**Kick-off: four-wheel robot car chassis kit**

We need a rolling base for robotics lessons and hobby projects. An education brand will sell it online, 20,000 a year. The customer builds it, then adds a controller, motor driver, switch and cells. The brand's returns on similar kits are for parts cracked or scratched in the post, and for threads that strip when a class rebuilds the car.

What it must do:

- Carry 1 kg on top, boards included.
- Run on four AA cells (IEC R6, 6 V), with a place for them supplied.
- Reach at least 0.6 m/s at the tread at 6 V, wheels off the floor.
- Turn on the spot on a hard floor with full payload, for up to a quarter of the running time.
- Survive one wheel being blocked for a few seconds on a stiff 6 V supply.
- Report wheel travel in steps of 12 mm or finer to the customer's fork light barriers.

Limits:

- Built size within 300 x 180 mm and 80 mm high, before the customer's boards.
- At most 600 g without cells.
- At least 12 mm clear of the floor. Line sensors need a mounting face no more than 25 mm above it.
- A free area of 80 x 80 mm on top for boards, reachable once built.
- Pupils must be able to see the wiring and drives from above.

Schools hold spare "TT" pattern drive units and wheels, and ours must swap with them. Wheels are nominally 65 mm. The output shaft is 5.4 mm across, 3.7 mm over two flats and 36.6 mm from tip to tip. The unit is 18.8 mm thick, with two M3 holes 17.5 mm apart, 20 mm behind the shaft, and a 2.8 mm hole 13.75 mm ahead of it.

The customer has hand tools only, no glue or soldering iron. Expect twenty rebuilds. The packed kit must survive a 1 m drop. Use is indoors.

# The design

**Turning without steering**

I start with the hardest thing asked: turning on the spot with 1 kg aboard. I allow 0.53 kg for the chassis and 0.1 kg for cells. That makes 16 N on the floor, or 4 N a wheel when shared evenly.

A steered front axle cannot turn on the spot. Driving only the rear pair fails too. The front tyres must be dragged sideways, and the rear tyres must answer that drag with an equal side force. This uses all their grip and leaves none for driving. So all four wheels are driven, and the car turns by running its two sides against each other.

With a wheelbase of 114, a track of 134 and a friction of 0.9, each wheel must push 0.9 x 4 x 57/88 = 2.3 N. At a radius of 33 mm that is 0.077 N m.

A size 130 motor turns at 9,600 rpm at 6 V, idles at 0.2 A and stalls at 1.5 A. A ratio of 48 gives 200 rpm, and π x 0.066 x 200/60 = 0.69 m/s. Through 48:1 at about 65% efficiency the wheel gets 0.0052 x 48 x 0.65 = 0.16 N m for each ampere above idle. With all four stalled, I estimate that AA cells still give 0.95 A each, hence about 0.12 N m. A ratio of 24 would halve that to 0.06, and the car would not turn. A ratio of 120 would manage only 0.28 m/s.

Heat sets the duty. Turning takes 0.7 A, or 0.7² x 4 Ω = 2 W in each motor. I estimate that the motor can shed 0.8 W without a rest. A quarter of the time at 2 W and the rest at about 0.2 W averages 0.65 W.

**Two levels, hung from the gearmotors**

The gearmotors lie along the car with their motors inboard. From shaft to motor tail is 53.3 mm, so a 114 wheelbase leaves 7.4 mm between facing tails.

A single low deck would suit the line sensors. But even at 300 mm long it has only 77 mm free beyond each pair of gearmotors, too short for the 80 mm board area. A single deck above the gearmotors puts the sensors over 40 mm up. So there are two decks, one shape cut twice, 30 mm apart on six posts. With 25 mm posts, the tabs that hold the gearmotors would end 0.5 mm under the upper deck, which a thumb's 30 N can bend by about 2 mm; at 30 they clear it by over 5 mm.

The decks are 3 mm clear acrylic. Aluminium at 2 mm would hide the wiring and add about 90 g, which breaks the 600 g limit. Polycarbonate is tougher, but a laser chars its edges. Between the posts, the worst section is through the cross-shaped openings, where half the deck's width has 27 mm of material left. A thumb pushing in a plug with 30 N there, midway between posts, gives 30 x 98.5/4 / (27 x 3²/6) = 18 MPa. The holes roughly double that. In 2 mm sheet the same push reaches 41 MPa before doubling, which is past acrylic's strength of about 70. The laser needs no tool for a plate this size, and the masking film stays on in the post.

The deck is 100 wide between the wheels, which leaves 4 mm to each tyre. Ears between the wheels carry the middle posts.

Each gearmotor stands on the lower deck between two acrylic T-tabs, cut from the same sheet. Bent metal brackets would need another process. The tabs' heads lie under the deck, so the car hangs from them. Two M3 x 30 screws clamp tab, case and tab. I make the case 23 high, so that the lower nut's flat just lies on the deck, which stops it turning. Outside, the screw heads clear the rim by 1.1 mm.

The posts are brass hexagon, sawn, turned and tapped, because plastic threads would not last twenty rebuilds.

**A 48:1 train in 18.8 mm**

The motor is too long to lie across the unit, so the drive must turn a corner. I use a crown gear rather than bevels. Its straight pinion can slide into mesh when the motor goes in last, and its position along the shaft matters little. The stages are 24/8, 36/9, 20/10 and 20/10, on two axes 11.25 apart.

A wheel blocked on a stiff 6 V gets 1.3 x 0.16 = 0.21 N m. At the last mesh that is 210/7.5 = 28 N on a 2.8 mm face. With module 0.75 and a form factor of 0.34 the root sees 39 MPa, against acetal's 65 at yield. That is above its fatigue limit of about 30, so blocking is for seconds, not a habit. The gears are moulded acetal, with gates kept off the running faces.

The output shaft carries the overhung wheel, and a gear turns freely on its middle. With the whole car on one wheel, an acetal core 2.8 mm across would see about 110 MPa there. So a hardened steel pin joins two acetal halves. They run greased in the ABS case. The whole car on one wheel loads the outer bearing with 33 N, or 4 MPa; in normal running it is under 2 MPa.

The case is two ABS mouldings. Four pegs press into hexagonal holes and two tapping screws close the rear. A soft TPU strap hooks over the motor's tail, so the motor needs no screws.

**Wheels and travel sensing**

The rim is moulded ABS with five channel-section spokes, and two slides form the tyre's seat. The tyre is natural rubber, compression-moulded round a core ring. It is hollow, with a 2 mm carcass, and weighs about half as much as a solid one. Crush ribs grip the shaft, so the wheel goes on by hand, while the flats carry the torque. A black disc with 20 slots sits on each inner shaft end and dips 0.5 mm into a cross-shaped opening, where the light barrier stands. One slot is π x 66/20 = 10.4 mm of travel.

**Leads, and the order of building**

Each motor comes with a red and a black lead soldered on. A cable tie through the lower deck takes any pull off the lugs. The leads then form a loop of slack, rise through the upper deck's middle windows and turn forward, so that the boards can stand close behind them. Turned back, they would push the middle of the board area 13 mm behind the rear axle. With 1 kg there, the front wheels would carry 2.7 N and lift at a push of 2.7 x 114/50 = 6.2 N, which is less than the rear pair can give. Colours swap between the upper and lower lugs from front to rear, so the same colour on plus turns every wheel the same way. The rear left unit is mounted turned over, which works because both shaft ends are alike. There the pin carries all the torque.

The bought holder for four cells sits on the centreline at the front of the upper deck, on two holes of its own ahead of the crosses. On the light barriers' holes it would stand 11 mm off centre and hide most of the front left gear case.

The customer pushes the inner tabs up through the lower deck, sets each gearmotor against its tab, adds the outer tab, and fits screws and nuts. The tie, the posts and the upper deck with its holder follow. The wheels go on last. Any gearmotor comes out sideways, raised a little so that its disc clears the deck, once its wheel, light barrier, two screws and outer tab are off, its leads are freed and the cable tie is cut.

**Check against the brief**

- Size: met, 255 x 160 x 71 mm with the cells in, of 300 x 180 x 80.
- Mass: met, 527 g of 600.
- Payload of 1 kg: met for strength; 10 N midway between posts, shared by both sides, gives 3 MPa, or 6 at the holes, and acrylic bears about 10 for long. Balance is met on paper and is to be tested. Centred on the board area, the load stands 13 mm ahead of the rear axle. The front wheels then carry 2.5 N of the chassis, 1.3 N of the cells and their holder, and 9.8 x 13/114 = 1.1 N of the load, 4.9 N in all. A hard start will not lift them: with the weight 50 mm up that takes 4.9 x 114/50 = 11 N, and the rear pair can push 2 x 0.12/0.033 = 7.3 N.
- Speed: met, 0.69 m/s at 6 V against 0.6. The customer's driver will take some voltage and slow it.
- Turning: torque is enough on paper if the driver drops less than 1.6 V, as 0.7 A takes 2.8 V in the motors and about 1.6 in the cells. At 1.6 V the car would stand still, so the kit must ask for a driver that drops 1 V at most. The duty is to be tested, since the 0.8 W is an estimate and tired cells give less.
- Blocked wheel: met for short spells, at 39 MPa of 65. With the rotor still, one of the three coils takes 6 of the motor's 9 W. That warms its 0.6 g of copper by 26 K a second, so 3 s adds 78 K; enamel bears about 130 °C.
- Travel steps: met, 10.4 mm against 12.
- Floor clearance: met, 14.5 mm under the tab heads, where 12 is asked. Sensor face: met, 18.5 mm, below 25.
- Board area: met, 80 x 80 mm close behind the leads' windows, from 4 to 84 mm behind the deck's middle.
- View from above: met without boards. The battery holder is 62 wide, so it covers only 2 mm of each front gear case, besides the two front discs. Missed at the rear once boards fill their area: they hide over half of both rear gearmotors and most of the wiring behind the cable tie. I ask the buyer whether seeing the drives and wiring past the boards is enough.
- TT sizes: met, with the shaft 5.4 x 3.7 x 36.6, the case 18.8 thick, M3 holes 17.5 apart and 20 behind, and a 2.8 hole 13.75 ahead.
- AA cells: met, 50.5 long between walls 54 apart. Hand tools: met with screwdriver, hex key, spanner and cutters.
- Indoor use: met, as nothing needs sealing.
- 20,000 a year: the mouldings suit it, but laser time for 40,000 decks and 160,000 tabs is to be worked out.
- Twenty rebuilds: to be tested. Each needs a new cable tie, so the kit must hold 21 with the first; the parts list has one so far. The posts should last, but the wheels' crush ribs will wear, and the wheels' grip must be tested over 21 fittings.
- 1 m drop: to be tested. Acrylic is the brittle piece, and its packing is still to be designed.

One weakness stays open: the tabs need 0.4 mm of play in their slots. If a builder tightens the screws before drawing the heads up against the deck, the wheels will lean. The tabs must be changed so that tightening draws them up, unless the buyer agrees to a warning in the building guide.

**Open points**

- Release waits for the buyer's answers on the view and the tabs, the packing, the laser time, the spare cable ties, the kit's note on the driver, and the tests of balance, turning, the wheels' grip and the 1 m drop.

design.py (build123d, millimetres) builds the pieces and their assembly, and ends with product, the parts list, where each made piece names the folder of its shop programs. Its other words: bodies: what moves as one, the first standing still; joins: how the copies of a body hold; joints: a tree, each at 0 in the pose drawn; flexible: thin and springy; couples: gears, screws, belts and cables; rolls: how it runs on the floor; cables: drawn only; order: each copy with the way it comes from, and how far; show: about six seconds of the product at work; along: threaded on before the wire is fixed; part_of: the larger machine; in_place: wound, tied or threaded where it sits; carries: the load of its use; yearly: how many are made in a year; spec: the ratings, loads, sizes and flows of such a product; drives: what moves each axis; tools: tool points with their payload; tolerances: datums, sizes and fits that matter, by piece. Part 1 of 2:

FILE: design.py
"""Four-wheel-drive robot car chassis: two acrylic decks on six posts, four 48:1 gearmotors with wheels and encoder discs, and a holder for four AA cells."""

from collections import namedtuple
from math import acos, atan2, cos, degrees, hypot, pi, radians, sin, sqrt, tan

from build123d import *


BASE = (Align.CENTER, Align.CENTER, Align.MIN)
TOP = (Align.CENTER, Align.CENTER, Align.MAX)
SIDES = (1, -1)
DRAFT, PIN_DRAFT = 1, 0.6  # degrees, on moulded walls and on core pins and ribs
PLAY = 0.2  # clearance fits in mouldings
PIN_PLAY, JOURNAL_PLAY = 0.08, 0.1  # gears on their steel pins, and the output shaft in the case: close, since the load opens each mesh by them
SLIP = 0.05  # shafts and pins in their sockets and bushes
CRUSH_RIB_D, CRUSH = 0.8, 0.1  # ribs that keep wheel and disc on the shaft with a hand's force, and how far the shaft flattens each; the flats carry the torque
END_PLAY = 0.15  # between neighbours on a gear pin
LEAD_IN = 0.3  # on bores and shaft ends
BLEND = 0.3  # on moulded edges
STEP_LEAN = 0.1  # draft over a low step

# Deck
SHEET = 3
SLOT_PLAY = 0.4
DECK_L, DECK_W, WAIST_W = 255, 149, 100
WING_X, WING_R, EAR_R = 94, 1, 0.5
BUMPER_POINTS = ((120.5, 47.5), (109.5, 67))  # where the bumper's arcs meet
EAR_L = 34.5
NOTCH_DEPTH = 2
M3_CLEAR, SMALL_HOLE, EAR_HOLE = 3.4, 2.8, 3.8
CORNER_POST, MIDDLE_POST_Y = (98.5, 50), 56
EAR_HOLE_AT = (7, 69.5)
EAR_SLOT, EAR_SLOT_Y = (14.5, 4), 48.5
BUMPER_HOLES = ((124, 7), (116, 47), (109.3, 58.8))
BUMPER_SLOT_W, BUMPER_SLOT_END = 4, (115.5, 31)
WING_SLOT = ((114.3, 38), (100.2, 63.3))
ROUND_OPENING, ROUND_OPENING_X = 20, 97.5
WINDOW, WINDOW_X, WINDOW_Y, WINDOW_PITCH = (8.5, 4.2), 93.3, 17.4, 7.8
WINDOWS_FRONT, WINDOWS_REAR = 4, 3
MIDDLE_WINDOW_AT = (1, 21.7)
CROSS_AT, CROSS_L, CROSS_W, CROSS_ARM = (57.5, 22), 20, 14.5, 7
SENSOR_HOLE_PITCH = 11
BOARD_HOLES = ((85.5, 43), (85.3, 5.1), (55, 42.5), (36.7, 5.1), (-83.3, 45), (-88.7, 45))  # each on both sides
TIE_HOLE_X = 3.4
CENTRE_HOLES_X = (32.6, 25.6, TIE_HOLE_X, -TIE_HOLE_X, -75.6)
EDGE_HOLE_AT = (-12, 45.4)
HOLDER_HOLE_AT = (73, 22)  # on both sides, ahead of the crosses

# Post
POST_L, POST_AF = 30, 4.7
POST_THREAD, POST_DRILL, POST_DRILL_DEPTH = 7, 2.5, 10

# T-tab
TAB_W, TAB_TOP, TAB_R = 11, 4.3, 1.5
TAB_HEAD_W, TAB_HEAD_H, TAB_HOLE, TAB_OBLONG = 15, 4, 3.4, 4.6  # the holes let the head be drawn up against the deck

# Standard parts: ISO 7045 M3 pan screws, ISO 10642 M3 countersunk screws, ISO 4032 M3 nuts, tapping screws, ISO 2338 pin
M3, M3_PITCH, M3_HEAD_D, M3_HEAD_H = 3, 0.5, 5.6, 2.4
POST_SCREW_L, MOTOR_SCREW_L = 8, 30
HOLDER_SCREW_L, SUNK_HEAD_D, SUNK_HEAD_H, SUNK_SOCKET = 10, 6.7, 1.85, (2, 1.3)
M3_POINT, TAPPING_POINT = (2.3, 0.35), (0.3, 1.4)  # across and long
NUT_AF, NUT_H = 5.5, 2.4
CASE_SCREW_D, CASE_SCREW_L, CASE_SCREW_HEAD_D, CASE_SCREW_HEAD_H = 1.7, 14, 3.2, 1.4
PIN_D, IDLER_PIN_L = 2, 18

# Gear case: Z is the output axis, X points to the nose, and the seam lies at z = 0. Faces as on the TT gearmotor
CASE_T, CASE_H, CASE_R, CASE_EDGE = 18.8, 23, 4.5, 0.6
CASE_WALL = 1.2
NOSE_X, CASE_END_X, NECK_END_X = 11.2, -25.5, -36.3
NECK_D, NECK_T = 22.4, 17.4
LUG_L, LUG_W, LUG_T, LUG_HOLE, LUG_HOLE_X = 5, 5, 2.6, 2.8, 13.75
MOUNT_X, MOUNT_PITCH, MOUNT_HOLE, MOUNT_BOSS = -20, 17.5, 3.2, 5.4
CASE_SCREW_AT, CASE_SCREW_BOSS, CASE_SCREW_SINK = (-23, 6), 4.6, 1.6
CASE_SCREW_PILOT, CASE_SCREW_PILOT_DEPTH = 1.25, 7.5
NOSE_PEG, REAR_PEG, PEG_D, PEG_L, PEG_BOSS = (8.4, 8.7), (-23.5, 9.4), 1.7, 3.5, 3.8
PEG_TIGHT = 0.08  # over the flats of hexagonal holes, so that the pegs hold the nose shut when a wheel is pushed on or pulled off
PEG_CORE_D, PEG_CORE_DEPTH = 1.5, 6.5  # the pegs' bosses are cored; the rear ones are open to both faces
RING_D, RING_H = 8.6, 0.4  # round the shaft
BOSS_D, BOSS_H = 4, 2
IDLER_BOSS_D, IDLER_FOOT = 4.4, 8.2  # round the idler pin, and from the seam to its foot
HOOK_X, HOOK_L, HOOK_W, HOOK_LIP, HOOK_T = -30, 2.5, 5, 1.3, 1.2
CASE_FACE = CASE_T / 2
CASE_FLOOR = CASE_FACE - CASE_WALL

# Output shaft of the TT gearmotor
SHAFT_D, SHAFT_AF, SHAFT_L = 5.4, 3.7, 36.6
SHAFT_HOLE_D, SHAFT_HOLE_DEPTH = 1.8, 3.5
JOURNAL_D = 6.5  # runs greased in the case itself, at 200 rpm at most
SHOULDER_OUT = CASE_FACE + RING_H + 2 * END_PLAY  # the journal ends clear of the case, and stops the encoder disc
COLLAR_D, COLLAR_T, SLEEVE_D = 8.5, 1.2, 5
OUTPUT_PIN_D, OUTPUT_PIN_L, OUTPUT_PIN_POINT = 2.8, 25, 0.5  # it bottoms in both halves of the shaft, and so sets the first gear's end play
OUTPUT_PIN_AF = 2.1  # its squares carry a blocked wheel's torque to either end of the shaft
PIN_TIGHT, PIN_RIB_L = 0.02, 3  # a light press; two crush ribs at the foot of each socket grip even when it comes out wide

# Gears: 24/8 x 36/9 x 20/10 x 20/10 = 48; the two slow stages have coarse teeth, for a blocked wheel
Gear = namedtuple("Gear", "teeth module pressure_angle shift addendum dedendum")
FINE, COARSE = (0.5, radians(20)), (0.75, radians(25))
MOTOR_PINION, CROWN_TEETH = Gear(8, *FINE, 0.4, 0.9, 1.3), 24
CROWN_PINION, FIRST_WHEEL = Gear(9, *FINE, 0.45, 0.9, 1.35), Gear(36, *FINE, -0.45, 1.1, 1.25)
SPUR_PINION, SPUR_WHEEL = Gear(10, *COARSE, 0.1, 1, 1.25), Gear(20, *COARSE, -0.1, 1, 1.25)
BACKLASH, ROOT_FILLET = 0.1, 0.3  # in mm, and in modules
IDLER_X = -SPUR_WHEEL.module * (SPUR_PINION.teeth + SPUR_WHEEL.teeth) / 2
CROWN_R, CROWN_DISC_R, CROWN_DISC_T = (5.9, 6.8), 7.4, 1.2
CROWN_ROOT_Z, CROWN_TIP_Z = -2.8, -1.65
FIRST_FACE, SECOND_FACE, OUTPUT_FACE = 2, 1.8, 2.8
FIRST_Z, SECOND_Z, OUTPUT_Z = -1.1, 3, 5.1  # undersides of the three spur wheels
SECOND_HUB_D, SECOND_HUB_Z = 5.8, 1.9  # a long bore keeps the second gear upright on its pin
THRUST_RING_D, THRUST_RING_H = 3.5, 0.5  # on the crown's pinion: it keeps the teeth clear of the gate on that hub's edge
RELIEF_R, RELIEF_DEPTH, RELIEF_SLOPE = (2.6, 5.6), 0.6, 0.3  # a groove under the output gear sinks its gate, clear of the first gear's teeth
PINION_BORE, PINION_BORE_L, PINION_END = 1.99, 5, 0.9  # it bottoms on the shaft, whose knurl carries the torque
PINION_BORE_LIMITS = (-0.02, 0.045)  # the knurl bites even in the widest bore
PINION_COLLAR_D, PINION_COLLAR_T = 5.4, 1  # a hoop round the bore's mouth
CROWN_BACK_Z = CROWN_ROOT_Z - CROWN_DISC_T

# Size 130 motor: Z is its shaft, and its front face lies at z = 0
MOTOR_D, MOTOR_AF, CAN_L, CAP_L = 20, 15, 20, 5
CAN_EDGE, CAP_EDGE = 1, 1.5
FRONT_BOSS_D, FRONT_BOSS_L = 6, 1.6
REAR_BOSS_D, REAR_BOSS_L = 10, 2
MOTOR_SHAFT_D, MOTOR_SHAFT_OUT, MOTOR_SHAFT_TAIL = 2, 9.5, 0.8
KNURL_TEETH, KNURL_D, KNURL_L = 10, (2.08, 1.88), 4  # straight, under the pinion: over its ridges and in its grooves
KEY_W, KEY_L, KEY_GROOVE = 4, 2, 1.6
CAN_WALL, CAP_WALL, BUSH_D, ROTOR_FLOAT = 0.6, 1, 5, 0.1
MAGNET_BORE, MAGNET_ARC, MAGNET_L, MAGNET_WIRE = 13.4, 84, 13, 0.6
STACK_D, STACK_L, STACK_Z, POLE_W, POLE_SHOE, POLE_GAP = 12.6, 9, -9.5, 1.8, 0.9, 1.6
COIL_SPAN, COIL_W, COIL_L = (1.9, 4.4), 5.6, 13
COMMUTATOR_D, COMMUTATOR_L, COMMUTATOR_SLIT = 3.6, 5, 0.4
SEGMENT_T, TANG_W, HUB_FLANGE_D, HUB_FLANGE_T = 0.3, 0.5, 5, 1
BRUSH_Z, BRUSH_W, BRUSH_T = -22.3, 2.2, 0.3
TERMINAL_ROOT, TERMINAL_TIP, TERMINAL_EYE, TERMINAL_SLOT = 4.8, 8.6, 7.3, (1.6, 1)
MOTOR_L = CAN_L + CAP_L
COMMUTATOR_Z = CAP_WALL + ROTOR_FLOAT - MOTOR_L

# Strap, of TPU at 95 Shore A
STRAP_T, STRAP_W, STRAP_LOOP_W, STRAP_PAD_W = 1.4, 9, 12, 14.5
STRAP_BAR, STRAP_LOOP_X, STRAP_WINDOW = 3, -40.5, (5.3, 6.4)
STRAP_MARK_X, STRAP_MARK_D, STRAP_MARK_DEPTH = -42.5, 4.5, 0.1
STRAP_PAD_H, STRAP_TAPER = 11.6, 0.2
STRAP_STRETCH = 1.4  # it is this much too short, half at the hooks and half at the pad, and so presses the motor into its seat with about 10 N
STRAP_END_X = HOOK_X + STRAP_BAR - STRAP_STRETCH / 2
STRAP_REAR_X = CASE_END_X - MOTOR_L + STRAP_STRETCH / 2

# Encoder disc
DISC_D, DISC_T, DISC_SLOTS, DISC_SLOT_W, DISC_SLOT_R = 24, 2.5, 20, 1.2, (6.8, 10.2)
DISC_HUB_D = 7.6  # pushed home to the shaft's shoulder, the hub sets the disc in the middle of the deck's cross

# Wheel: Z points outward from the middle of the tread
TYRE_D, TYRE_W = 66, 26  # the 65 mm TT wheel, over its tread blocks
TYRE_WALL, LINING_Z = 2, 10
SIDEWALL_R, SHOULDER_Z = 29, 10.5
TREAD_PITCHES, TREAD_DEPTH, TREAD_BLOCK = 24, 0.9, 5.8
SHOULDER_ROW, CENTRE_ROW, CENTRE_SLANT, CENTRE_STAGGER = (7.3, 12.2), (0.5, 6.3), 3.4, 1.5
TYRE_STRETCH = 0.6  # its bore is 2.5% under the seat and the flanges
RIM_D, RIM_W, FLANGE_T = 51, 25, 2
SEAT_R, BARREL_R, BEAD_W, BEAD_RIDGE = 24.1, 22.7, 2.4, (0.6, 1.2)
RIM_STEPS = ((24, 11.7), (22.2, 8), (20.2, 6.7))  # radius and foot of each step down the rim's face
SPOKES, SPOKE_Z, SPOKE_T, SPOKE_WALL = 5, 11, 1.5, 1.1
SPOKE_TIP_W, SPOKE_FLARE, SPOKE_ROOT_R, SPOKE_EDGE = 5.5, 10, 3.5, 0.5
RIB_T, RIB_Z = 1.1, (-3, 1.5, -1.5)  # behind each spoke: its edge at the hub, the dish and the barrel
DIMPLE_D, DIMPLE_DEPTH, DIMPLE_R = 1.5, 0.3, 14.8
DISH_R, DISH_FLOOR_R, DISH_Z = 8.7, 7.5, 5.5
HUB_CAP_D, HUB_CAP_Z = 9.7, 8.8
STUDS, STUD_D, STUD_R, STUD_Z = 4, 1.3, 6.2, 7.8
WHEEL_HUB_D, WHEEL_HUB_Z, WHEEL_CORE_D = 8.4, -17.5, 4.2
HUB_FOOT_D, HUB_FOOT_H = 11.5, 1.2  # a step round the hub, behind the dish

# Holder for four AA cells (IEC R6, 14.5 x 50.5), which lie along X; it comes with the kit and is screwed to the upper deck
HOLDER_L, HOLDER_W, HOLDER_H, HOLDER_R = 58, 62, 15.5, 5
HOLDER_END, HOLDER_FLOOR, CELL_D, CELL_PITCH, CELLS = 2, 2, 14.5, 15, 4
DIVIDER_H, DIVIDER_DIP = (8.8, 6), (34, 26)  # height at the ends and in the middle; length of the dip at its top and foot
LIP_H, LIP_L, LIP_NOTCH = 12.5, 46, (19, 16)  # the side walls curl over the outer cells, with a notch for a finger
EYELET_D, EYELET_HEAD_D, EYELET_HEAD_H, EYELET_BORE, EYELET_SINK = 2.5, 4.4, 0.8, 1.4, (7, 0.8)
CONTACT_WIRE, CONTACT_D, CONTACT_L, CONTACT_TURNS = 0.6, (9.5, 5.5), 10, 4  # conical springs, standing free; their turns nest, so that the longest cell goes in
LINK_W, LINK_T = 4, 0.3
CELL_Z = HOLDER_FLOOR + CELL_D / 2

# Leads, with bare ends for the screw terminals of the builder's driver
LEAD_D = 1.2
TIE_W, TIE_T, TIE_HEAD = 2.5, 1, (4.4, 4.5, 3.6)  # a cable tie through the lower deck's two middle holes takes any pull off the lugs
BUNDLE_W, BUNDLE_H = 4 * LEAD_D, 2 * LEAD_D
LEAD_RUN, LEAD_BEND = 14, 5.5  # flat on the deck before the tie, and the radius of the bends after it
SLACK_X = 30  # a loop between the motors holds 50 mm of spare length
LEAD_LANDING_X, LEAD_END_X = 22, 30  # where the motors' leads lie on the upper deck, turned forward to leave room for the boards behind their windows
SUPPLY_LEAD_X = (8, 0)  # where the holder's leads lie and end, just ahead of the boards

# Layout
WHEELBASE, TRACK = 114, 134
AXLE_Z = TYRE_D / 2
LOWER_TOP = AXLE_Z - CASE_H / 2
UPPER_Z = LOWER_TOP + POST_L
UPPER_TOP = UPPER_Z + SHEET
CASE_OUT_Y = WAIST_W / 2 - NOTCH_DEPTH
CASE_IN_Y = CASE_OUT_Y - CASE_T
CASE_Y = CASE_OUT_Y - CASE_FACE
TAB_X = WHEELBASE / 2 + MOUNT_X
DISC_Z = CASE_Y - CROSS_AT[1] - DISC_T / 2  # from the case's seam
BOARDS_X = -44  # middle of the boards' 80 x 80 mm, close behind the leads' windows
HOLDER_AT = (HOLDER_HOLE_AT[0], 0, UPPER_TOP)
HOLDER_HOLES = [(0, side * HOLDER_HOLE_AT[1]) for side in SIDES]
# across the holder, and the end at which its spring stands: the cells lie head to tail, in series
BAYS = [((k - (CELLS - 1) / 2) * CELL_PITCH, 1 if k % 2 else -1) for k in range(CELLS)]
SOCKET_Z = CASE_Y + SHAFT_L / 2 - TRACK / 2
POSTS = [*((sx * CORNER_POST[0], sy * CORNER_POST[1]) for sx in SIDES for sy in SIDES), *((0, sy * MIDDLE_POST_Y) for sy in SIDES)]
# name, end, side, the way along Y that the case's cover faces, angle of the first spoke above +X
DRIVES = (("front right", 1, -1, -1, 18), ("rear right", -1, -1, -1, 7), ("rear left", -1, 1, -1, 3), ("front left", 1, 1, 1, 0))


def polar(radius, angle):
    return radius * cos(angle), radius * sin(angle)


def both_sides(*points):
    return [(x, side * y) for x, y in points for side in SIDES]


def both_ends(*points):
    """An outline that is symmetric about x = 0, from its points on the +X side."""
    return [*points, *((-x, y) for x, y in reversed(points))]


def four_corners(*points):
    return both_sides(*((side * x, y) for x, y in points for side in SIDES))


def lean(height, angle=DRAFT):
    """How far a drafted wall moves over this height."""
    return height * tan(radians(angle))


def cored_hole(diameter, depth):
    """A hole up from z = 0, of this diameter at its far end."""
    return Solid.make_cone(diameter / 2 + lean(depth, PIN_DRAFT), diameter / 2, depth)


def pin_bore(diameter, depth):
    """A straight bore up from z = 0, with a lead-in."""
    with BuildPart() as bore:
        Cylinder(diameter / 2, depth, align=BASE)
        Cone(diameter / 2 + LEAD_IN, diameter / 2, LEAD_IN, align=BASE)
    return bore.part


def involute(angle):
    return tan(angle) - angle


def base_radius(gear):
    return gear.module * gear.teeth / 2 * cos(gear.pressure_angle)


def tip_radius(gear):
    return gear.module * (gear.teeth / 2 + gear.shift + gear.addendum)


def tooth_angle(gear, radius):
    """Half the angle that a tooth takes up at this radius."""
    thickness = gear.module * (pi / 2 + 2 * gear.shift * tan(gear.pressure_angle)) - BACKLASH / 2
    return thickness / (gear.module * gear.teeth) + involute(gear.pressure_angle) - involute(acos(min(base_radius(gear) / radius, 1)))


def gear_outline(gear, z=0):
    """Involute teeth with rounded roots at height z, one of them on +X."""
    root, base, tip = gear.module * (gear.teeth / 2 + gear.shift - gear.dedendum), base_radius(gear), tip_radius(gear)
    flank, foot = (base, (base + tip) / 2, tip), tooth_angle(gear, base)
    with BuildSketch(Plane.XY.offset(z)) as outline:
        with BuildLine():
            for k in range(gear.teeth):
                middle, following = 2 * pi * k / gear.teeth, 2 * pi * (k + 1) / gear.teeth
                rising, falling = ([polar(r, middle + side * tooth_angle(gear, r)) for r in flank] for side in (-1, 1))
                ThreePointArc(*rising)
                Line(rising[2], falling[2])
                ThreePointArc(*falling)
                FilletPolyline(falling[0], polar(root, middle + foot), polar(root, following - foot), polar(base, following - foot), radius=ROOT_FILLET * gear.module)
        make_face()
    return outline.sketch


def two_flats(diameter, across, z=0):
    """A circle with two flats that face Y, at height z."""
    with BuildSketch(Plane.XY.offset(z)) as outline:
        Circle(diameter / 2)
        Rectangle(2 * diameter, across, mode=Mode.INTERSECT)
    return outline.sketch


def two_flat_end(play):
    """The TT gearmotor's shaft end, or a socket for it, from the shoulder to the tip. The flats are parallel; the round sides have draft."""
    radius, length = (SHAFT_D + play) / 2, SHAFT_L / 2 - SHOULDER_OUT
    with BuildPart() as end:
        with Locations((0, 0, SHOULDER_OUT)):
            Cone(radius, radius - lean(length, PIN_DRAFT), length, align=BASE)
        Box(SHAFT_L, SHAFT_AF + play, 2 * SHAFT_L, mode=Mode.INTERSECT)
    return end.part


def crush_ribs(start, end, across=SHAFT_AF):
    """A round rib on each flat of a socket, with a lead-in at its start."""
    with BuildPart() as ribs:
        with Locations((0, 0, start)), PolarLocations(across / 2 - CRUSH + CRUSH_RIB_D / 2, 2, start_angle=90):
            Cylinder(CRUSH_RIB_D / 2, end - start, align=BASE)
        chamfer(ribs.edges().group_by(Axis.Z)[0], 2 * CRUSH)
    return ribs.part


def pin_square(less, z):
    """The squared end of the output pin, at height z."""
    with BuildSketch(Plane.XY.offset(z)) as outline:
        Circle((OUTPUT_PIN_D - less) / 2)
        Rectangle(OUTPUT_PIN_AF - less, OUTPUT_PIN_AF - less, mode=Mode.INTERSECT)
    return outline.sketch


def pin_socket():
    """The square socket in each half of the output shaft, with its lead-in and ribs."""
    floor = OUTPUT_PIN_L / 2
    with BuildPart() as socket:
        extrude(pin_square(PIN_TIGHT, OUTPUT_Z), floor - OUTPUT_Z)
        with Locations((0, 0, OUTPUT_Z)):
            Cone((OUTPUT_PIN_D + SLIP) / 2, OUTPUT_PIN_AF / 2, LEAD_IN, align=BASE)
        add(crush_ribs(floor - PIN_RIB_L, floor, OUTPUT_PIN_AF), rotation=(0, 0, 90), mode=Mode.SUBTRACT)
    return socket.part


# ---------------------------------------------------------------- chassis


def make_deck():
    with BuildPart() as deck:
        with BuildSketch() as outline:
            with BuildLine():
                (x, y), flank = BUMPER_POINTS
                nose = ThreePointArc((x, -y), (DECK_L / 2, 0), (x, y))
                shoulder = TangentArc((x, y), flank, tangent=nose % 1)
                wing = TangentArc(flank, (WING_X, DECK_W / 2), tangent=shoulder % 1)
                mirror([shoulder, wing], Plane.XZ)
                Line((WING_X, DECK_W / 2), (WING_X, -DECK_W / 2))
            make_face()
            mirror(about=Plane.YZ)
            Rectangle(2 * WING_X, WAIST_W)
            Rectangle(EAR_L, DECK_W)
            for x, radius, levels in ((WING_X, WING_R, (WAIST_W / 2, DECK_W / 2)), (EAR_L / 2, EAR_R, (DECK_W / 2,))):
                fillet([outline.vertices().sort_by_distance(corner)[0] for corner in four_corners(*((x, y) for y in levels))], radius)
            # notches and slots for the T-tabs
            with Locations(*four_corners((TAB_X, CASE_OUT_Y + SHEET / 2))):
                Rectangle(TAB_W + SLOT_PLAY, SHEET + SLOT_PLAY, mode=Mode.SUBTRACT)
            with Locations(*four_corners((TAB_X, CASE_IN_Y - SHEET / 2))):
                Rectangle(TAB_W + SLOT_PLAY, SHEET + SLOT_PLAY, mode=Mode.SUBTRACT)
            # crosses for the encoder discs and their light barriers
            with Locations(*four_corners(CROSS_AT)):
                Rectangle(CROSS_L, CROSS_ARM, mode=Mode.SUBTRACT)
                Rectangle(CROSS_ARM, CROSS_W, mode=Mode.SUBTRACT)
            # bumper slots
            for side in SIDES:
                with Locations((side * BUMPER_SLOT_END[0], 0)):
                    SlotCenterToCenter(2 * BUMPER_SLOT_END[1], BUMPER_SLOT_W, rotation=90, mode=Mode.SUBTRACT)
            for start, end in zip(four_corners(WING_SLOT[0]), four_corners(WING_SLOT[1])):
                SlotCenterPoint((Vector(start) + Vector(end)) / 2, end, BUMPER_SLOT_W, mode=Mode.SUBTRACT)
            # windows and round openings for cables
            for side, count in zip(SIDES, (WINDOWS_FRONT, WINDOWS_REAR)):
                with Locations(*both_sides(*((side * WINDOW_X, WINDOW_Y + k * WINDOW_PITCH) for k in range(count)))):
                    Rectangle(*WINDOW, mode=Mode.SUBTRACT)
                with Locations((side * ROUND_OPENING_X, 0)):
                    Circle(ROUND_OPENING / 2, mode=Mode.SUBTRACT)
            with Locations(*both_sides(MIDDLE_WINDOW_AT)):
                Rectangle(*WINDOW, mode=Mode.SUBTRACT)
            with Locations(*both_sides((0, EAR_SLOT_Y))):
                Rectangle(*EAR_SLOT, mode=Mode.SUBTRACT)
        extrude(amount=SHEET)
        sensor_holes = four_corners(*((CROSS_AT[0], CROSS_AT[1] + side * SENSOR_HOLE_PITCH) for side in SIDES))
        centre_holes = [(x, 0) for x in (*CENTRE_HOLES_X, CROSS_AT[0], -CROSS_AT[0])]
        with Locations(*POSTS, *sensor_holes, *centre_holes, *both_sides(*BOARD_HOLES, HOLDER_HOLE_AT)):
            Hole(M3_CLEAR / 2)
        with Locations(*four_corners(*BUMPER_HOLES), *both_sides(EDGE_HOLE_AT)):
            Hole(SMALL_HOLE / 2)
        with Locations(*four_corners(EAR_HOLE_AT)):
            Hole(EAR_HOLE / 2)
    return deck.part


def make_tab():
    """Lies flat, with its origin midway between the two screws; the head's shoulders bear under the lower deck."""
    shoulder = -CASE_H / 2 - SHEET
    with BuildPart() as tab:
        with BuildSketch() as outline:
            with Locations((0, shoulder)):
                Rectangle(TAB_W, MOUNT_PITCH / 2 + TAB_TOP - shoulder, align=(Align.CENTER, Align.MIN))
                Rectangle(TAB_HEAD_W, TAB_HEAD_H, align=(Align.CENTER, Align.MAX))
            corners = outline.vertices().group_by(Axis.Y)
            fillet(corners[0] + corners[-1], TAB_R)
            with Locations((0, MOUNT_PITCH / 2)):
                Circle(TAB_HOLE / 2, mode=Mode.SUBTRACT)
            with Locations((0, -MOUNT_PITCH / 2)):
                SlotOverall(TAB_OBLONG, TAB_HOLE, rotation=90, mode=Mode.SUBTRACT)
        extrude(amount=SHEET)
    return tab.part


def make_post():
    point = POST_DRILL / 2 / tan(radians(59))
    with BuildPart() as post:
        with BuildSketch():
            RegularPolygon(POST_AF / 2, 6, major_radius=False)
        extrude(amount=POST_L / 2)
        with BuildSketch(Plane.XZ):
            # M3 thread with its tap hole, and the chamfer across the corners
            Polygon((0, 0), (M3 / 2 + LEAD_IN / 2, 0), (M3 / 2, LEAD_IN / 2), (M3 / 2, POST_THREAD), (POST_DRILL / 2, POST_THREAD), (POST_DRILL / 2, POST_DRILL_DEPTH), (0, POST_DRILL_DEPTH + point), align=None)
            Polygon((POST_AF / 2 - LEAD_IN / 3, 0), (POST_AF, 0), (POST_AF, POST_AF / 2 + LEAD_IN / 3), align=None)
        revolve(axis=Axis.Z, mode=Mode.SUBTRACT)
        mirror(about=Plane.XY.offset(POST_L / 2))
    return post.part


# ---------------------------------------------------------------- gear case


def case_block(inset, height):
    """The gearbox's drafted outline, this far inside its skin."""
    with BuildPart() as block:
        with BuildSketch() as outline:
            with Locations((NOSE_X - inset, 0)):
                Rectangle(NOSE_X - CASE_END_X - 2 * inset, CASE_H - 2 * inset, align=(Align.MAX, Align.CENTER))
            fillet(outline.vertices().group_by(Axis.X)[-1], CASE_R - inset)
        extrude(amount=height, taper=DRAFT)
    return block.part


def neck_block(diameter, across, start, end):
    """Half of a flat-sided barrel along X, with drafted ends."""
    with BuildPart() as block:
        with Locations(((start + end) / 2, 0)):
            Cylinder(diameter / 2, 2 * abs(end - start), rotation=(0, 90, 0))
        with BuildSketch():
            with Locations(((start + end) / 2, 0)):
                Rectangle(abs(end - start), 2 * diameter)
        extrude(amount=across / 2, taper=DRAFT, mode=Mode.INTERSECT)
    return block.part


def case_room():
    # The room for the gears, between the bosses
    with BuildPart() as room:
        add(case_block(CASE_WALL, CASE_FLOOR))
        fillet(room.edges().group_by(Axis.Z)[-1], BLEND)
        for point, diameter in ((NOSE_PEG, PEG_BOSS), (REAR_PEG, PEG_BOSS), ((MOUNT_X, MOUNT_PITCH / 2), MOUNT_BOSS), (CASE_SCREW_AT, CASE_SCREW_BOSS)):
            with Locations(*both_sides(point)):
                Cone(diameter / 2, diameter / 2 + lean(CASE_FLOOR), CASE_FLOOR, align=BASE, mode=Mode.SUBTRACT)
    return room.solids().sort_by(SortBy.VOLUME)[-1]


def case_half():
    """What base and cover share: shell, neck, nose lug, shaft bearing, mounting holes and strap hook."""
    lip_z = NECK_T / 2 + STRAP_T + PLAY
    with BuildPart() as half:
        add(case_block(0, CASE_FACE))
        fillet([e for e in half.edges().group_by(Axis.Z)[-1] if e.center().X > CASE_END_X + 1], CASE_EDGE)
        add(neck_block(NECK_D, NECK_T, CASE_END_X + CASE_WALL / 2, NECK_END_X))
        with BuildSketch() as lug:
            with Locations((NOSE_X + LUG_L, 0)):
                Rectangle(LUG_L + CASE_WALL / 2, LUG_W, align=(Align.MAX, Align.CENTER))
            fillet(lug.vertices().group_by(Axis.X)[-1], CASE_EDGE)
        extrude(amount=LUG_T / 2)
        with Locations((0, 0, CASE_FACE)):
            Cylinder(RING_D / 2, RING_H, align=BASE)
        add(case_room(), mode=Mode.SUBTRACT)
        # seat of the size 130 motor and of its front boss
        add(neck_block(MOTOR_D + PLAY, MOTOR_AF + PLAY, CASE_END_X + lean(MOTOR_AF / 2 - CAN_EDGE), NECK_END_X - CASE_WALL), mode=Mode.SUBTRACT)
        with Locations((CASE_END_X, 0)):
            Cylinder((FRONT_BOSS_D + PLAY / 2) / 2, 4 * CASE_WALL, rotation=(0, 90, 0), mode=Mode.SUBTRACT)
        # hook, with a window under its lip for the core
        with Locations((HOOK_X, 0, NECK_T / 2)):
            Box(HOOK_L, HOOK_W, lip_z + HOOK_T - NECK_T / 2, align=(Align.MAX, Align.CENTER, Align.MIN))
        with Locations((HOOK_X, 0, lip_z)):
            Box(HOOK_LIP, HOOK_W, HOOK_T, align=(Align.MIN, Align.CENTER, Align.MIN))
            Box(HOOK_LIP, HOOK_W, lip_z, align=(Align.MIN, Align.CENTER, Align.MAX), mode=Mode.SUBTRACT)
        chamfer(half.edges().group_by(Axis.Z)[-1].sort_by(Axis.X)[0], HOOK_T)
        Hole((JOURNAL_D + JOURNAL_PLAY) / 2)
        with Locations((0, 0, CASE_FLOOR)):
            Cone((JOURNAL_D + JOURNAL_PLAY) / 2 + LEAD_IN, (JOURNAL_D + JOURNAL_PLAY) / 2, LEAD_IN, align=BASE, mode=Mode.SUBTRACT)
        with Locations((LUG_HOLE_X, 0)):
            Hole(LUG_HOLE / 2)
        with Locations(*both_sides((MOUNT_X, MOUNT_PITCH / 2))):
            add(cored_hole(MOUNT_HOLE, CASE_FACE), mode=Mode.SUBTRACT)
    return half.part


def make_case_base():
    seat = SLIP - CROWN_BACK_Z
    with BuildPart() as base:
        add(case_half())
        with Locations(*both_sides(NOSE_PEG, REAR_PEG)):
            Cylinder(PEG_D / 2, PEG_L, align=TOP)
        chamfer(base.edges().group_by(Axis.Z)[0], LEAD_IN)
        # the crown gear runs on this boss
        with Locations((IDLER_X, 0, seat)):
            Cone(IDLER_BOSS_D / 2, IDLER_BOSS_D / 2 + lean(CASE_FLOOR - seat), CASE_FLOOR - seat, align=BASE)
            add(pin_bore(PIN_D + SLIP / 2, IDLER_FOOT - seat), mode=Mode.SUBTRACT)
        with Locations(*both_sides(CASE_SCREW_AT)):
            add(cored_hole(CASE_SCREW_PILOT, CASE_SCREW_PILOT_DEPTH), mode=Mode.SUBTRACT)
        with Locations((0, 0, CASE_FACE)), Locations(*both_sides(REAR_PEG)):
            add(cored_hole(PEG_CORE_D, PEG_CORE_DEPTH), rotation=(180, 0, 0), mode=Mode.SUBTRACT)
    return base.part


def make_case_cover():
    with BuildPart() as cover:
        add(case_half())
        with Locations((IDLER_X, 0, CASE_FACE)):
            Cylinder(BOSS_D / 2, BOSS_H, align=BASE)
        fillet(cover.edges(Select.LAST).group_by(Axis.Z)[-1], BLEND)
        with Locations((IDLER_X, 0, CASE_FLOOR)):
            add(pin_bore(PIN_D + SLIP / 2, BOSS_H), mode=Mode.SUBTRACT)
        with BuildSketch():
            with Locations(*both_sides(NOSE_PEG, REAR_PEG)):
                RegularPolygon((PEG_D - PEG_TIGHT) / 2, 6, major_radius=False)
        extrude(amount=PEG_L + LEAD_IN, mode=Mode.SUBTRACT)
        for point, depth in ((NOSE_PEG, CASE_FLOOR - LEAD_IN), (REAR_PEG, CASE_FACE)):
            with Locations(*both_sides(point)):
                Cone(PEG_D / 2 + LEAD_IN, PEG_CORE_D / 2, LEAD_IN, align=BASE, mode=Mode.SUBTRACT)
                add(cored_hole(PEG_CORE_D - 2 * SLIP, depth), mode=Mode.SUBTRACT)
        with Locations(*both_sides(CASE_SCREW_AT)):
            add(cored_hole(CASE_SCREW_D + PLAY, CASE_FACE), mode=Mode.SUBTRACT)
            with Locations((0, 0, CASE_FACE)):
                Cylinder((CASE_SCREW_HEAD_D + PLAY) / 2, CASE_SCREW_SINK, align=TOP, mode=Mode.SUBTRACT)
    return cover.part


def strap_section(offset, ahead=0):
    """All that lies within the strap's inner face moved out by offset, seen along Y."""
    rear = STRAP_REAR_X - offset
    reach = STRAP_END_X + ahead
    leg = [(reach, NECK_T / 2 + lean(reach - NECK_END_X, PIN_DRAFT) + offset), (NECK_END_X, NECK_T / 2 + offset), (rear + offset + CAP_EDGE, MOTOR_AF / 2 + offset)]
    with BuildSketch(Plane.XZ) as section:
        with BuildLine():
            Polyline(*leg)
            corner = RadiusArc(leg[-1], (rear, MOTOR_AF / 2 - CAP_EDGE), -CAP_EDGE - offset)
            Polyline(corner @ 1, (rear, 0), (reach, 0), leg[0])
        make_face()
        mirror(about=Plane.XZ)
    return section.sketch


def make_strap():
    """Two loops hook on the neck, and a pad bears on the motor's cap."""
    with BuildPart() as marks:
        with Locations((STRAP_MARK_X, 0)):
            Cylinder(STRAP_MARK_D / 2, 2 * CASE_T)
        extrude(strap_section(STRAP_T - STRAP_MARK_DEPTH), STRAP_PAD_W, both=True, mode=Mode.SUBTRACT)
    with BuildPart() as strap:
        extrude(strap_section(STRAP_T), STRAP_PAD_W, both=True)
        extrude(strap_section(0, STRAP_T), STRAP_PAD_W, both=True, mode=Mode.SUBTRACT)
        with BuildSketch() as plan:
            edge = [(STRAP_END_X, STRAP_LOOP_W / 2), (STRAP_LOOP_X, STRAP_LOOP_W / 2 - STRAP_TAPER), (STRAP_LOOP_X - STRAP_T, STRAP_W / 2 + STRAP_TAPER), (STRAP_REAR_X - 2 * STRAP_T, STRAP_W / 2)]
            Polygon(*edge, *((x, -y) for x, y in reversed(edge)), align=None)
            fillet(plan.vertices().group_by(Axis.X)[-1], TAB_R)
            with Locations((STRAP_END_X - STRAP_BAR, 0)):
                Rectangle(*STRAP_WINDOW, align=(Align.MAX, Align.CENTER), mode=Mode.SUBTRACT)
        extrude(amount=CASE_T, both=True, mode=Mode.INTERSECT)
        with BuildSketch(Plane.YZ.offset(STRAP_REAR_X)):
            Ellipse(STRAP_PAD_W / 2, STRAP_PAD_H / 2)
        extrude(amount=-STRAP_T)
        with Locations(Plane.YZ.offset(STRAP_REAR_X)):
            Cylinder((REAR_BOSS_D + PLAY) / 2, 4 * STRAP_T, mode=Mode.SUBTRACT)
        add(marks.part, mode=Mode.SUBTRACT)
    return strap.part


# ---------------------------------------------------------------- gear train


def make_motor_pinion():
    """Closed at its tip, where it is gated, so that no weld line crosses the thin wall."""
    length, tip = PINION_BORE_L + PINION_END, tip_radius(MOTOR_PINION)
    with BuildPart() as pinion:
        extrude(gear_outline(MOTOR_PINION), length)
        # the teeth are chamfered where they slide into mesh
        with BuildSketch(Plane.XZ):
            Polygon((tip - 2 * LEAD_IN, length), (tip + LEAD_IN, length - 3 * LEAD_IN), (tip + LEAD_IN, length), align=None)
        revolve(axis=Axis.Z, mode=Mode.SUBTRACT)
        Cylinder(PINION_COLLAR_D / 2, PINION_COLLAR_T, align=BASE)
        add(pin_bore(PINION_BORE, PINION_BORE_L), mode=Mode.SUBTRACT)
    return pinion.part


def crown_tooth_section(radius):
    """A crown tooth at this radius: the rack tooth that the motor pinion rolls on there."""
    teeth = MOTOR_PINION.teeth
    rolling = radius * teeth / CROWN_TEETH
    slope = tan(acos(base_radius(MOTOR_PINION) / rolling))
    half = rolling * (pi / teeth - tooth_angle(MOTOR_PINION, rolling)) - BACKLASH / 2
    tip, root = (half - (z + rolling) * slope for z in (CROWN_TIP_Z, CROWN_ROOT_Z))
    with BuildSketch(Plane.YZ.offset(radius)) as section:
        Polygon((-root, CROWN_ROOT_Z), (root, CROWN_ROOT_Z), (tip, CROWN_TIP_Z), (-tip, CROWN_TIP_Z), align=None)
    return section.sketch


def make_crown_gear():
    with BuildPart() as tooth:
        loft([crown_tooth_section(radius) for radius in CROWN_R], ruled=True)
    with BuildPart() as gear:
        with Locations((0, 0, CROWN_ROOT_Z)):
            Cylinder(CROWN_DISC_R, CROWN_DISC_T, align=TOP)
        with PolarLocations(0, CROWN_TEETH):
            add(tooth.part)
        extrude(gear_outline(CROWN_PINION, CROWN_ROOT_Z), SECOND_HUB_Z - END_PLAY - THRUST_RING_H - CROWN_ROOT_Z)
        with Locations((0, 0, SECOND_HUB_Z - END_PLAY)):
            Cylinder(THRUST_RING_D / 2, THRUST_RING_H, align=TOP)
        with Locations((0, 0, CROWN_BACK_Z)):
            add(pin_bore(PIN_D + PIN_PLAY, CASE_T), mode=Mode.SUBTRACT)
    return gear.part


def make_first_gear():
    with BuildPart() as gear:
        extrude(gear_outline(FIRST_WHEEL, FIRST_Z), FIRST_FACE)
        extrude(gear_outline(SPUR_PINION, FIRST_Z + FIRST_FACE), OUTPUT_Z - END_PLAY - FIRST_Z - FIRST_FACE)
        with Locations((0, 0, FIRST_Z)):
            add(pin_bore(OUTPUT_PIN_D + PIN_PLAY, CASE_T), mode=Mode.SUBTRACT)
    return gear.part


def make_second_gear():
    with BuildPart() as gear:
        extrude(gear_outline(SPUR_WHEEL, SECOND_Z), SECOND_FACE)
        extrude(gear_outline(SPUR_PINION, SECOND_Z + SECOND_FACE), CASE_FLOOR - END_PLAY - SECOND_Z - SECOND_FACE)
        with Locations((0, 0, SECOND_HUB_Z)):
            Cone(SECOND_HUB_D / 2, SECOND_HUB_D / 2 + STEP_LEAN, SECOND_Z - SECOND_HUB_Z, align=BASE)
            add(pin_bore(PIN_D + PIN_PLAY, CASE_T), mode=Mode.SUBTRACT)
    return gear.part


def shaft_stub():
    """Thrust collar, journal and two-flat end of the output shaft."""
    collar = CASE_FLOOR - END_PLAY
    with BuildPart() as stub:
        add(two_flat_end(0))
        chamfer(stub.edges().group_by(Axis.Z)[-1], LEAD_IN)
        with Locations((0, 0, collar)):
            Cylinder(COLLAR_D / 2, COLLAR_T, align=TOP)
            Cylinder(JOURNAL_D / 2, SHOULDER_OUT - collar, align=BASE)
        with Locations((0, 0, SHAFT_L / 2)):
            add(cored_hole(SHAFT_HOLE_D, SHAFT_HOLE_DEPTH), rotation=(180, 0, 0), mode=Mode.SUBTRACT)
    return stub.part


def make_output_gear():
    with BuildPart() as gear:
        add(shaft_stub())
        extrude(gear_outline(SPUR_WHEEL, OUTPUT_Z), OUTPUT_FACE)
        with BuildSketch(Plane.XZ):
            (inner, outer), floor = RELIEF_R, OUTPUT_Z + RELIEF_DEPTH
            Polygon((inner, OUTPUT_Z), (outer, OUTPUT_Z), (outer - RELIEF_SLOPE, floor), (inner + RELIEF_SLOPE, floor), align=None)
        revolve(axis=Axis.Z, mode=Mode.SUBTRACT)
        add(pin_socket(), mode=Mode.SUBTRACT)
    return gear.part


def make_shaft_end():
    """Its sleeve stops the first gear, which runs on the output pin."""
    foot = END_PLAY - FIRST_Z
    length = CASE_FLOOR - COLLAR_T - foot
    with BuildPart() as end:
        add(shaft_stub())
        with Locations((0, 0, foot)):
            Cone(SLEEVE_D / 2, SLEEVE_D / 2 + lean(length), length, align=BASE)
            add(cored_hole(OUTPUT_PIN_D + SLIP, OUTPUT_Z - foot), mode=Mode.SUBTRACT)
            add(pin_bore(OUTPUT_PIN_D + SLIP, LEAD_IN), mode=Mode.SUBTRACT)
        add(pin_socket(), mode=Mode.SUBTRACT)
    return end.part


def make_output_pin():
    with BuildPart() as pin:
        extrude(pin_square(0, 0), OUTPUT_PIN_L / 2, both=True)
        Cylinder(OUTPUT_PIN_D / 2, 2 * OUTPUT_Z)
        with BuildSketch(Plane.XZ) as blank:
            Rectangle(OUTPUT_PIN_D / 2, OUTPUT_PIN_L, align=(Align.MIN, Align.CENTER))
            chamfer(blank.vertices().group_by(Axis.X)[-1], OUTPUT_PIN_POINT)
        revolve(axis=Axis.Z, mode=Mode.INTERSECT)
    return pin.part

def make_encoder_disc():
    hub = DISC_Z - SHOULDER_OUT
    with BuildPart() as disc:
        with BuildSketch():
            Circle(DISC_D / 2)
            with PolarLocations(sum(DISC_SLOT_R) / 2, DISC_SLOTS):
                Rectangle(DISC_SLOT_R[1] - DISC_SLOT_R[0], DISC_SLOT_W, mode=Mode.SUBTRACT)
        extrude(amount=DISC_T)
        Cone(DISC_HUB_D / 2, DISC_HUB_D / 2 + lean(hub), hub, align=TOP)
        with Locations((0, 0, -DISC_Z)):
            add(two_flat_end(SLIP), mode=Mode.SUBTRACT)
        chamfer(disc.faces().sort_by(Axis.Z)[0].inner_wires()[0].edges(), LEAD_IN)
        add(crush_ribs(0, DISC_T))
    return disc.part


# ---------------------------------------------------------------- wheel


def spoke_star(inset, z):
    """The five spokes, this far inside their edges, at height z."""
    flare, between = radians(SPOKE_FLARE), pi / SPOKES
    tip = RIM_STEPS[1][0] + SPOKE_WALL
    half = SPOKE_TIP_W / 2 - inset / cos(flare)
    crotch = (half + tip * tan(flare)) / (sin(between) + cos(between) * tan(flare))
    corners = [Vector(point).rotate(Axis.Z, 360 * k / SPOKES) for k in range(SPOKES) for point in ((tip, -half), (tip, half), polar(crotch, between))]
    with BuildSketch(Plane.XY.offset(z)) as star:
        Polygon(*corners, align=None)
        fillet(star.vertices().sort_by_distance((0, 0, 0))[:SPOKES], SPOKE_ROOT_R + inset)
    return star.sketch


def spoke_rib():
    root, outer = SPOKE_Z - SPOKE_T / 2, (BARREL_R + SEAT_R) / 2
    thinning = lean(root - min(RIB_Z), PIN_DRAFT)
    with BuildPart() as rib:
        with BuildSketch(Plane.YZ):
            Polygon((-RIB_T / 2 - thinning, root), (-RIB_T / 2, min(RIB_Z)), (RIB_T / 2, min(RIB_Z)), (RIB_T / 2 + thinning, root), align=None)
        extrude(amount=outer)
        with BuildSketch(Plane.XZ):
            inner, dish = WHEEL_HUB_D / 2, DISH_Z - SPOKE_T / 2
            Polygon((inner, dish), (inner, RIB_Z[0]), (DISH_FLOOR_R, RIB_Z[1]), (outer, RIB_Z[2]), (outer, root), (DISH_R + SPOKE_T / 2, root), (DISH_FLOOR_R + SPOKE_T / 2, dish), align=None)
        extrude(amount=RIB_T, both=True, mode=Mode.INTERSECT)
    return rib.part


def make_rim():
    (face_r, face_z), (ledge_r, ledge_z), (lip_r, lip_z) = RIM_STEPS
    edge, seat = RIM_W / 2, RIM_W / 2 - FLANGE_T
    ridge_h, ridge_w = BEAD_RIDGE
    with BuildPart() as channel:
        extrude(spoke_star(SPOKE_WALL, lip_z), SPOKE_Z - SPOKE_T - lip_z)
        Cylinder(lip_r, RIM_W, mode=Mode.INTERSECT)
    with BuildPart() as rim:
        # channel-section spokes
        extrude(spoke_star(0, lip_z), SPOKE_Z - lip_z)
        draft(rim.faces().sort_by(Axis.Z)[1:-1], Plane.XY.offset(lip_z), DRAFT)
        fillet(rim.edges().group_by(Axis.Z)[-1], SPOKE_EDGE)
        add(channel.part, mode=Mode.SUBTRACT)
        with Locations((0, 0, DISH_Z)):
            Cone(DISH_FLOOR_R + SPOKE_T / 2, DISH_R + SPOKE_T / 2, SPOKE_Z - DISH_Z, align=BASE, mode=Mode.SUBTRACT)
        # barrel with its flanges, and a ridge inside each bead of the tyre
        with BuildSketch(Plane.XZ) as barrel:
            outside = [(SEAT_R, seat - BEAD_W - ridge_w - LEAD_IN), (SEAT_R + ridge_h, seat - BEAD_W - ridge_w), (SEAT_R + ridge_h, seat - BEAD_W - LEAD_IN), (SEAT_R, seat - BEAD_W), (SEAT_R, seat), (RIM_D / 2, seat + STEP_LEAN), (RIM_D / 2, edge)]
            face = [(face_r + BLEND, edge), (face_r, face_z), (ledge_r + BLEND, face_z), (ledge_r, ledge_z), (lip_r + STEP_LEAN, ledge_z), (lip_r, lip_z)]
            Polygon(*((r, -z) for r, z in reversed(outside)), *outside, *face, (BARREL_R, lip_z), (BARREL_R + lean(edge + lip_z), -edge), align=None)
            fillet(barrel.vertices().group_by(Axis.X)[-1].sort_by(Axis.Y)[::3], BLEND)
        revolve(axis=Axis.Z)
        # dish, cap and hub
        with BuildSketch(Plane.XZ) as hub:
            back = DISH_Z - SPOKE_T
            Polygon((0, WHEEL_HUB_Z), (WHEEL_HUB_D / 2, WHEEL_HUB_Z), (WHEEL_HUB_D / 2 + lean(back - WHEEL_HUB_Z), back), (DISH_FLOOR_R + SPOKE_WALL, back), (DISH_R + SPOKE_WALL, SPOKE_Z),
                    (DISH_R, SPOKE_Z), (DISH_FLOOR_R, DISH_Z), (HUB_CAP_D / 2 + STEP_LEAN, DISH_Z), (HUB_CAP_D / 2, HUB_CAP_Z), (0, HUB_CAP_Z), align=None)
            fillet(hub.vertices().sort_by_distance((HUB_CAP_D / 2, HUB_CAP_Z, 0))[0], BLEND)
        revolve(axis=Axis.Z)
        with Locations((0, 0, back)):
            Cone(HUB_FOOT_D / 2 - STEP_LEAN, HUB_FOOT_D / 2, HUB_FOOT_H, align=TOP)
        with PolarLocations(0, SPOKES):
            add(spoke_rib())
        with Locations((0, 0, DISH_Z)), PolarLocations(STUD_R, STUDS):
            Cylinder(STUD_D / 2, STUD_Z - DISH_Z, align=BASE)
        with Locations((0, 0, SPOKE_Z)), PolarLocations(DIMPLE_R, SPOKES):
            Cone(DIMPLE_D / 2 - DIMPLE_DEPTH, DIMPLE_D / 2, DIMPLE_DEPTH, align=TOP, mode=Mode.SUBTRACT)
        # socket for the TT gearmotor's two-flat shaft, cored on above its stop
        with Locations((0, 0, SOCKET_Z - SHAFT_L / 2)):
            add(two_flat_end(SLIP), mode=Mode.SUBTRACT)
        chamfer(rim.faces().sort_by(Axis.Z)[0].inner_wires()[0].edges(), LEAD_IN)
        extrude(two_flats(WHEEL_CORE_D, SHAFT_AF - 3 * CRUSH, SOCKET_Z), HUB_CAP_Z - SPOKE_T - SOCKET_Z, taper=PIN_DRAFT, mode=Mode.SUBTRACT)
        add(crush_ribs(WHEEL_HUB_Z + 2 * LEAD_IN, SOCKET_Z))
    return rim.part


def crown_points(depth, z):
    """Ends and middle of the tyre's crown, a sphere about the wheel's centre, this far under the top of the tread."""
    radius = TYRE_D / 2 - depth
    return (sqrt(radius**2 - z**2), -z), (radius, 0), (sqrt(radius**2 - z**2), z)


def tyre_carcass():
    """The hollow tyre, up to the floor of its tread."""
    side, seat, bore = TYRE_W / 2, RIM_W / 2 - FLANGE_T, SEAT_R - TYRE_STRETCH
    with BuildPart() as carcass:
        with BuildSketch(Plane.XZ):
            with BuildLine():
                floor = ThreePointArc(*crown_points(TREAD_DEPTH, SHOULDER_Z))
                lining = ThreePointArc(*crown_points(TREAD_DEPTH + TYRE_WALL, LINING_Z))
                corner = TangentArc(floor @ 1, (SIDEWALL_R, side), tangent=floor % 1)
                wall = Polyline(corner @ 1, (RIM_D / 2 - TYRE_STRETCH, RIM_W / 2 - LEAD_IN), (RIM_D / 2 - TYRE_STRETCH, seat), (bore, seat), (bore, seat - BEAD_W), (SEAT_R, seat - BEAD_W), (RIM_D / 2, seat - BEAD_W + 2 * LEAD_IN), (RIM_D / 2 + TYRE_WALL / 2, LINING_Z), lining @ 1)
                mirror([corner, wall], Plane.XZ)
            make_face()
        revolve(axis=Axis.Z)
    return carcass.part


def tread_blocks():
    """One pitch of the four rows: square blocks on the shoulders, and slanted ones that meet in a staggered chevron."""
    half = TREAD_BLOCK / 2
    with BuildPart() as blocks:
        with BuildSketch(Plane.XZ):
            with BuildLine():
                top = ThreePointArc(*crown_points(0, SHOULDER_Z))
                foot = ThreePointArc(*crown_points(2 * TREAD_DEPTH, SHOULDER_ROW[1]))
                corner = TangentArc(top @ 1, (SIDEWALL_R + TREAD_DEPTH, SHOULDER_ROW[1]), tangent=top % 1)
                mirror([corner, Line(corner @ 1, foot @ 1)], Plane.XZ)
            make_face()
        revolve(axis=Axis.Z, revolution_arc=90)
        with BuildSketch(Plane.YZ.rotated((0, 0, 45))):
            for side in SIDES:
                inner, outer = CENTRE_ROW
                shift = CENTRE_STAGGER if side < 0 else 0
                with Locations((0, side * (SHOULDER_ROW[0] + TYRE_W / 2) / 2)):
                    Rectangle(TREAD_BLOCK, TYRE_W / 2 - SHOULDER_ROW[0])
                corners = [(shift + CENTRE_SLANT - half, side * inner), (shift + CENTRE_SLANT + half, side * inner), (shift + half, side * outer), (shift - half, side * outer)]
                Polygon(*corners[::side], align=None)
        extrude(amount=TYRE_D, mode=Mode.INTERSECT)
    return blocks.part


def make_tyre():
    with BuildPart() as tyre:
        add(tyre_carcass())
        with PolarLocations(0, TREAD_PITCHES):
            add(tread_blocks())
    return tyre.part


# ---------------------------------------------------------------- bought: motor


def make_motor_can():
    with BuildPart() as can:
        extrude(two_flats(MOTOR_D, MOTOR_AF), -CAN_L)
        fillet(can.edges().group_by(Axis.Z)[-1], CAN_EDGE)
        Cylinder(FRONT_BOSS_D / 2, FRONT_BOSS_L, align=BASE)
        extrude(two_flats(MOTOR_D - 2 * CAN_WALL, MOTOR_AF - 2 * CAN_WALL, -CAN_WALL), -CAN_L, mode=Mode.SUBTRACT)
        Hole(BUSH_D / 2)
        with Locations((0, 0, -CAN_L)):
            Box(2 * MOTOR_D, KEY_W, KEY_L, align=BASE, mode=Mode.SUBTRACT)
    return can.part


def make_motor_cap():
    with BuildPart() as cap:
        extrude(two_flats(MOTOR_D, MOTOR_AF, -MOTOR_L), CAP_L + KEY_L)
        fillet(cap.edges().group_by(Axis.Z)[0], CAP_EDGE)
        # a spigot and two keys go into the can
        with BuildSketch(Plane.XY.offset(-CAN_L)):
            Circle(MOTOR_D)
            add(two_flats(MOTOR_D - 2 * CAN_WALL, MOTOR_AF - 2 * CAN_WALL), mode=Mode.SUBTRACT)
            Rectangle(2 * MOTOR_D, KEY_W, mode=Mode.SUBTRACT)
        extrude(amount=KEY_L, mode=Mode.SUBTRACT)
        inner = 2 * (CAN_WALL + CAP_WALL)
        extrude(two_flats(MOTOR_D - inner, MOTOR_AF - inner, CAP_WALL - MOTOR_L), CAP_L + KEY_L, mode=Mode.SUBTRACT)
        with Locations((0, 0, -MOTOR_L)):
            Cylinder(REAR_BOSS_D / 2, REAR_BOSS_L, align=TOP)
            fillet(cap.edges().group_by(Axis.Z)[0], CAN_WALL)
            Hole((MOTOR_SHAFT_D + SLIP) / 2)
        with Locations(*((side * MOTOR_D / 2, 0, -MOTOR_L) for side in SIDES)):
            Box(2 * CAN_WALL + PLAY, KEY_GROOVE, CAP_L + KEY_L, align=BASE, mode=Mode.SUBTRACT)
        for place in brush_places():
            add(place * make_motor_brush(), mode=Mode.SUBTRACT)
        add(make_brush_holder(), mode=Mode.SUBTRACT)
    return cap.part


def make_brush_holder():
    """A block in the cap's flat, which wedges the two brushes in place."""
    with BuildPart() as holder:
        with Locations((0, -MOTOR_AF / 2, BRUSH_Z + BRUSH_W / 2 + PLAY)):
            Box(2 * TERMINAL_ROOT, CAN_WALL + CAP_WALL, BRUSH_W + PLAY, align=(Align.CENTER, Align.MIN, Align.MAX))
    return holder.part


def make_motor_brush():
    """A leaf that lies on the commutator; its tail is the solder lug."""
    flat, touch = -MOTOR_AF / 2, COMMUTATOR_D / 2
    knee = flat + CAN_WALL + CAP_WALL + BRUSH_T
    with BuildPart() as brush:
        with BuildSketch():
            Polygon((TERMINAL_ROOT, flat - BRUSH_T), (TERMINAL_TIP, flat - BRUSH_T), (TERMINAL_TIP, flat), (TERMINAL_ROOT + BRUSH_T, flat), (TERMINAL_ROOT + BRUSH_T, knee + PLAY), (touch + BRUSH_T, PLAY - touch),
                    (touch + BRUSH_T, touch), (touch, touch), (touch, -touch), (TERMINAL_ROOT, knee), align=None)
        extrude(amount=BRUSH_W / 2, both=True)
        with BuildSketch(Plane.XZ.offset(-flat)):
            with Locations((TERMINAL_EYE, 0)):
                SlotOverall(*TERMINAL_SLOT)
        extrude(amount=BRUSH_T, mode=Mode.SUBTRACT)
    return brush.part


def brush_places():
    return [Pos(0, 0, BRUSH_Z) * Rot(0, turn, 0) for turn in (0, 180)]


def make_motor_bush():
    with BuildPart() as bush:
        with Locations((0, 0, -CAN_WALL)):
            Cylinder(BUSH_D / 2, CAN_WALL + FRONT_BOSS_L, align=BASE)
        Hole((MOTOR_SHAFT_D + SLIP) / 2)
    return bush.part


def make_motor_magnet():
    with BuildPart() as magnet:
        with BuildSketch(Plane.XZ):
            with Locations((MAGNET_BORE / 2, STACK_Z)):
                Rectangle((MOTOR_D - MAGNET_BORE) / 2 - CAN_WALL, MAGNET_L, align=(Align.MIN, Align.CENTER))
        revolve(axis=Axis.Z, revolution_arc=MAGNET_ARC / 2)
        mirror(about=Plane.XZ)
    return magnet.part


def make_magnet_spring():
    # A U of wire whose legs push the magnets apart; square wire
    y = MOTOR_AF / 2 - CAN_WALL - 2 * MAGNET_WIRE
    half = y / tan(radians(MAGNET_ARC / 2))
    with BuildPart() as spring:
        with BuildSketch(Plane.XZ.offset(-y)):
            with Locations((0, STACK_Z + MAGNET_L / 2)):
                Rectangle(2 * half, MAGNET_L + 2 * MAGNET_WIRE, align=(Align.CENTER, Align.MAX))
                Rectangle(2 * (half - MAGNET_WIRE), MAGNET_L + MAGNET_WIRE, align=(Align.CENTER, Align.MAX), mode=Mode.SUBTRACT)
        extrude(amount=-MAGNET_WIRE)
    return spring.part


def make_motor_rotor():
    """Shaft, thrust sleeve and three-pole stack."""
    with BuildPart() as rotor:
        with BuildSketch(Plane.XY.offset(STACK_Z)):
            Circle(STACK_D / 2)
            Circle(STACK_D / 2 - POLE_SHOE, mode=Mode.SUBTRACT)
            with PolarLocations(STACK_D / 2, 3, start_angle=60):
                Rectangle(STACK_D / 2, POLE_GAP, mode=Mode.SUBTRACT)
            with PolarLocations(0, 3):
                Rectangle(STACK_D / 2 - POLE_SHOE / 2, POLE_W, align=(Align.MIN, Align.CENTER))
        extrude(amount=STACK_L / 2, both=True)
        with Locations((0, 0, -CAN_WALL - ROTOR_FLOAT)):
            Cylinder(COMMUTATOR_D / 2, MOTOR_L - CAN_WALL - CAP_WALL - COMMUTATOR_L - 2 * ROTOR_FLOAT, align=TOP)
        with Locations((0, 0, MOTOR_SHAFT_OUT)):
            Cylinder(MOTOR_SHAFT_D / 2, MOTOR_SHAFT_OUT + MOTOR_L + REAR_BOSS_L + MOTOR_SHAFT_TAIL, align=TOP)
        chamfer(rotor.edges().group_by(Axis.Z)[-1], LEAD_IN)
        with Locations((0, 0, MOTOR_SHAFT_OUT - 2 * LEAD_IN)):
            Cylinder(MOTOR_SHAFT_D, KNURL_L, align=TOP, mode=Mode.SUBTRACT)
        with BuildSketch(Plane.XY.offset(MOTOR_SHAFT_OUT - 2 * LEAD_IN)):
            Polygon(*(polar(KNURL_D[k % 2] / 2, pi * k / KNURL_TEETH) for k in range(2 * KNURL_TEETH)), align=None)
        extrude(amount=-KNURL_L)
    return rotor.part
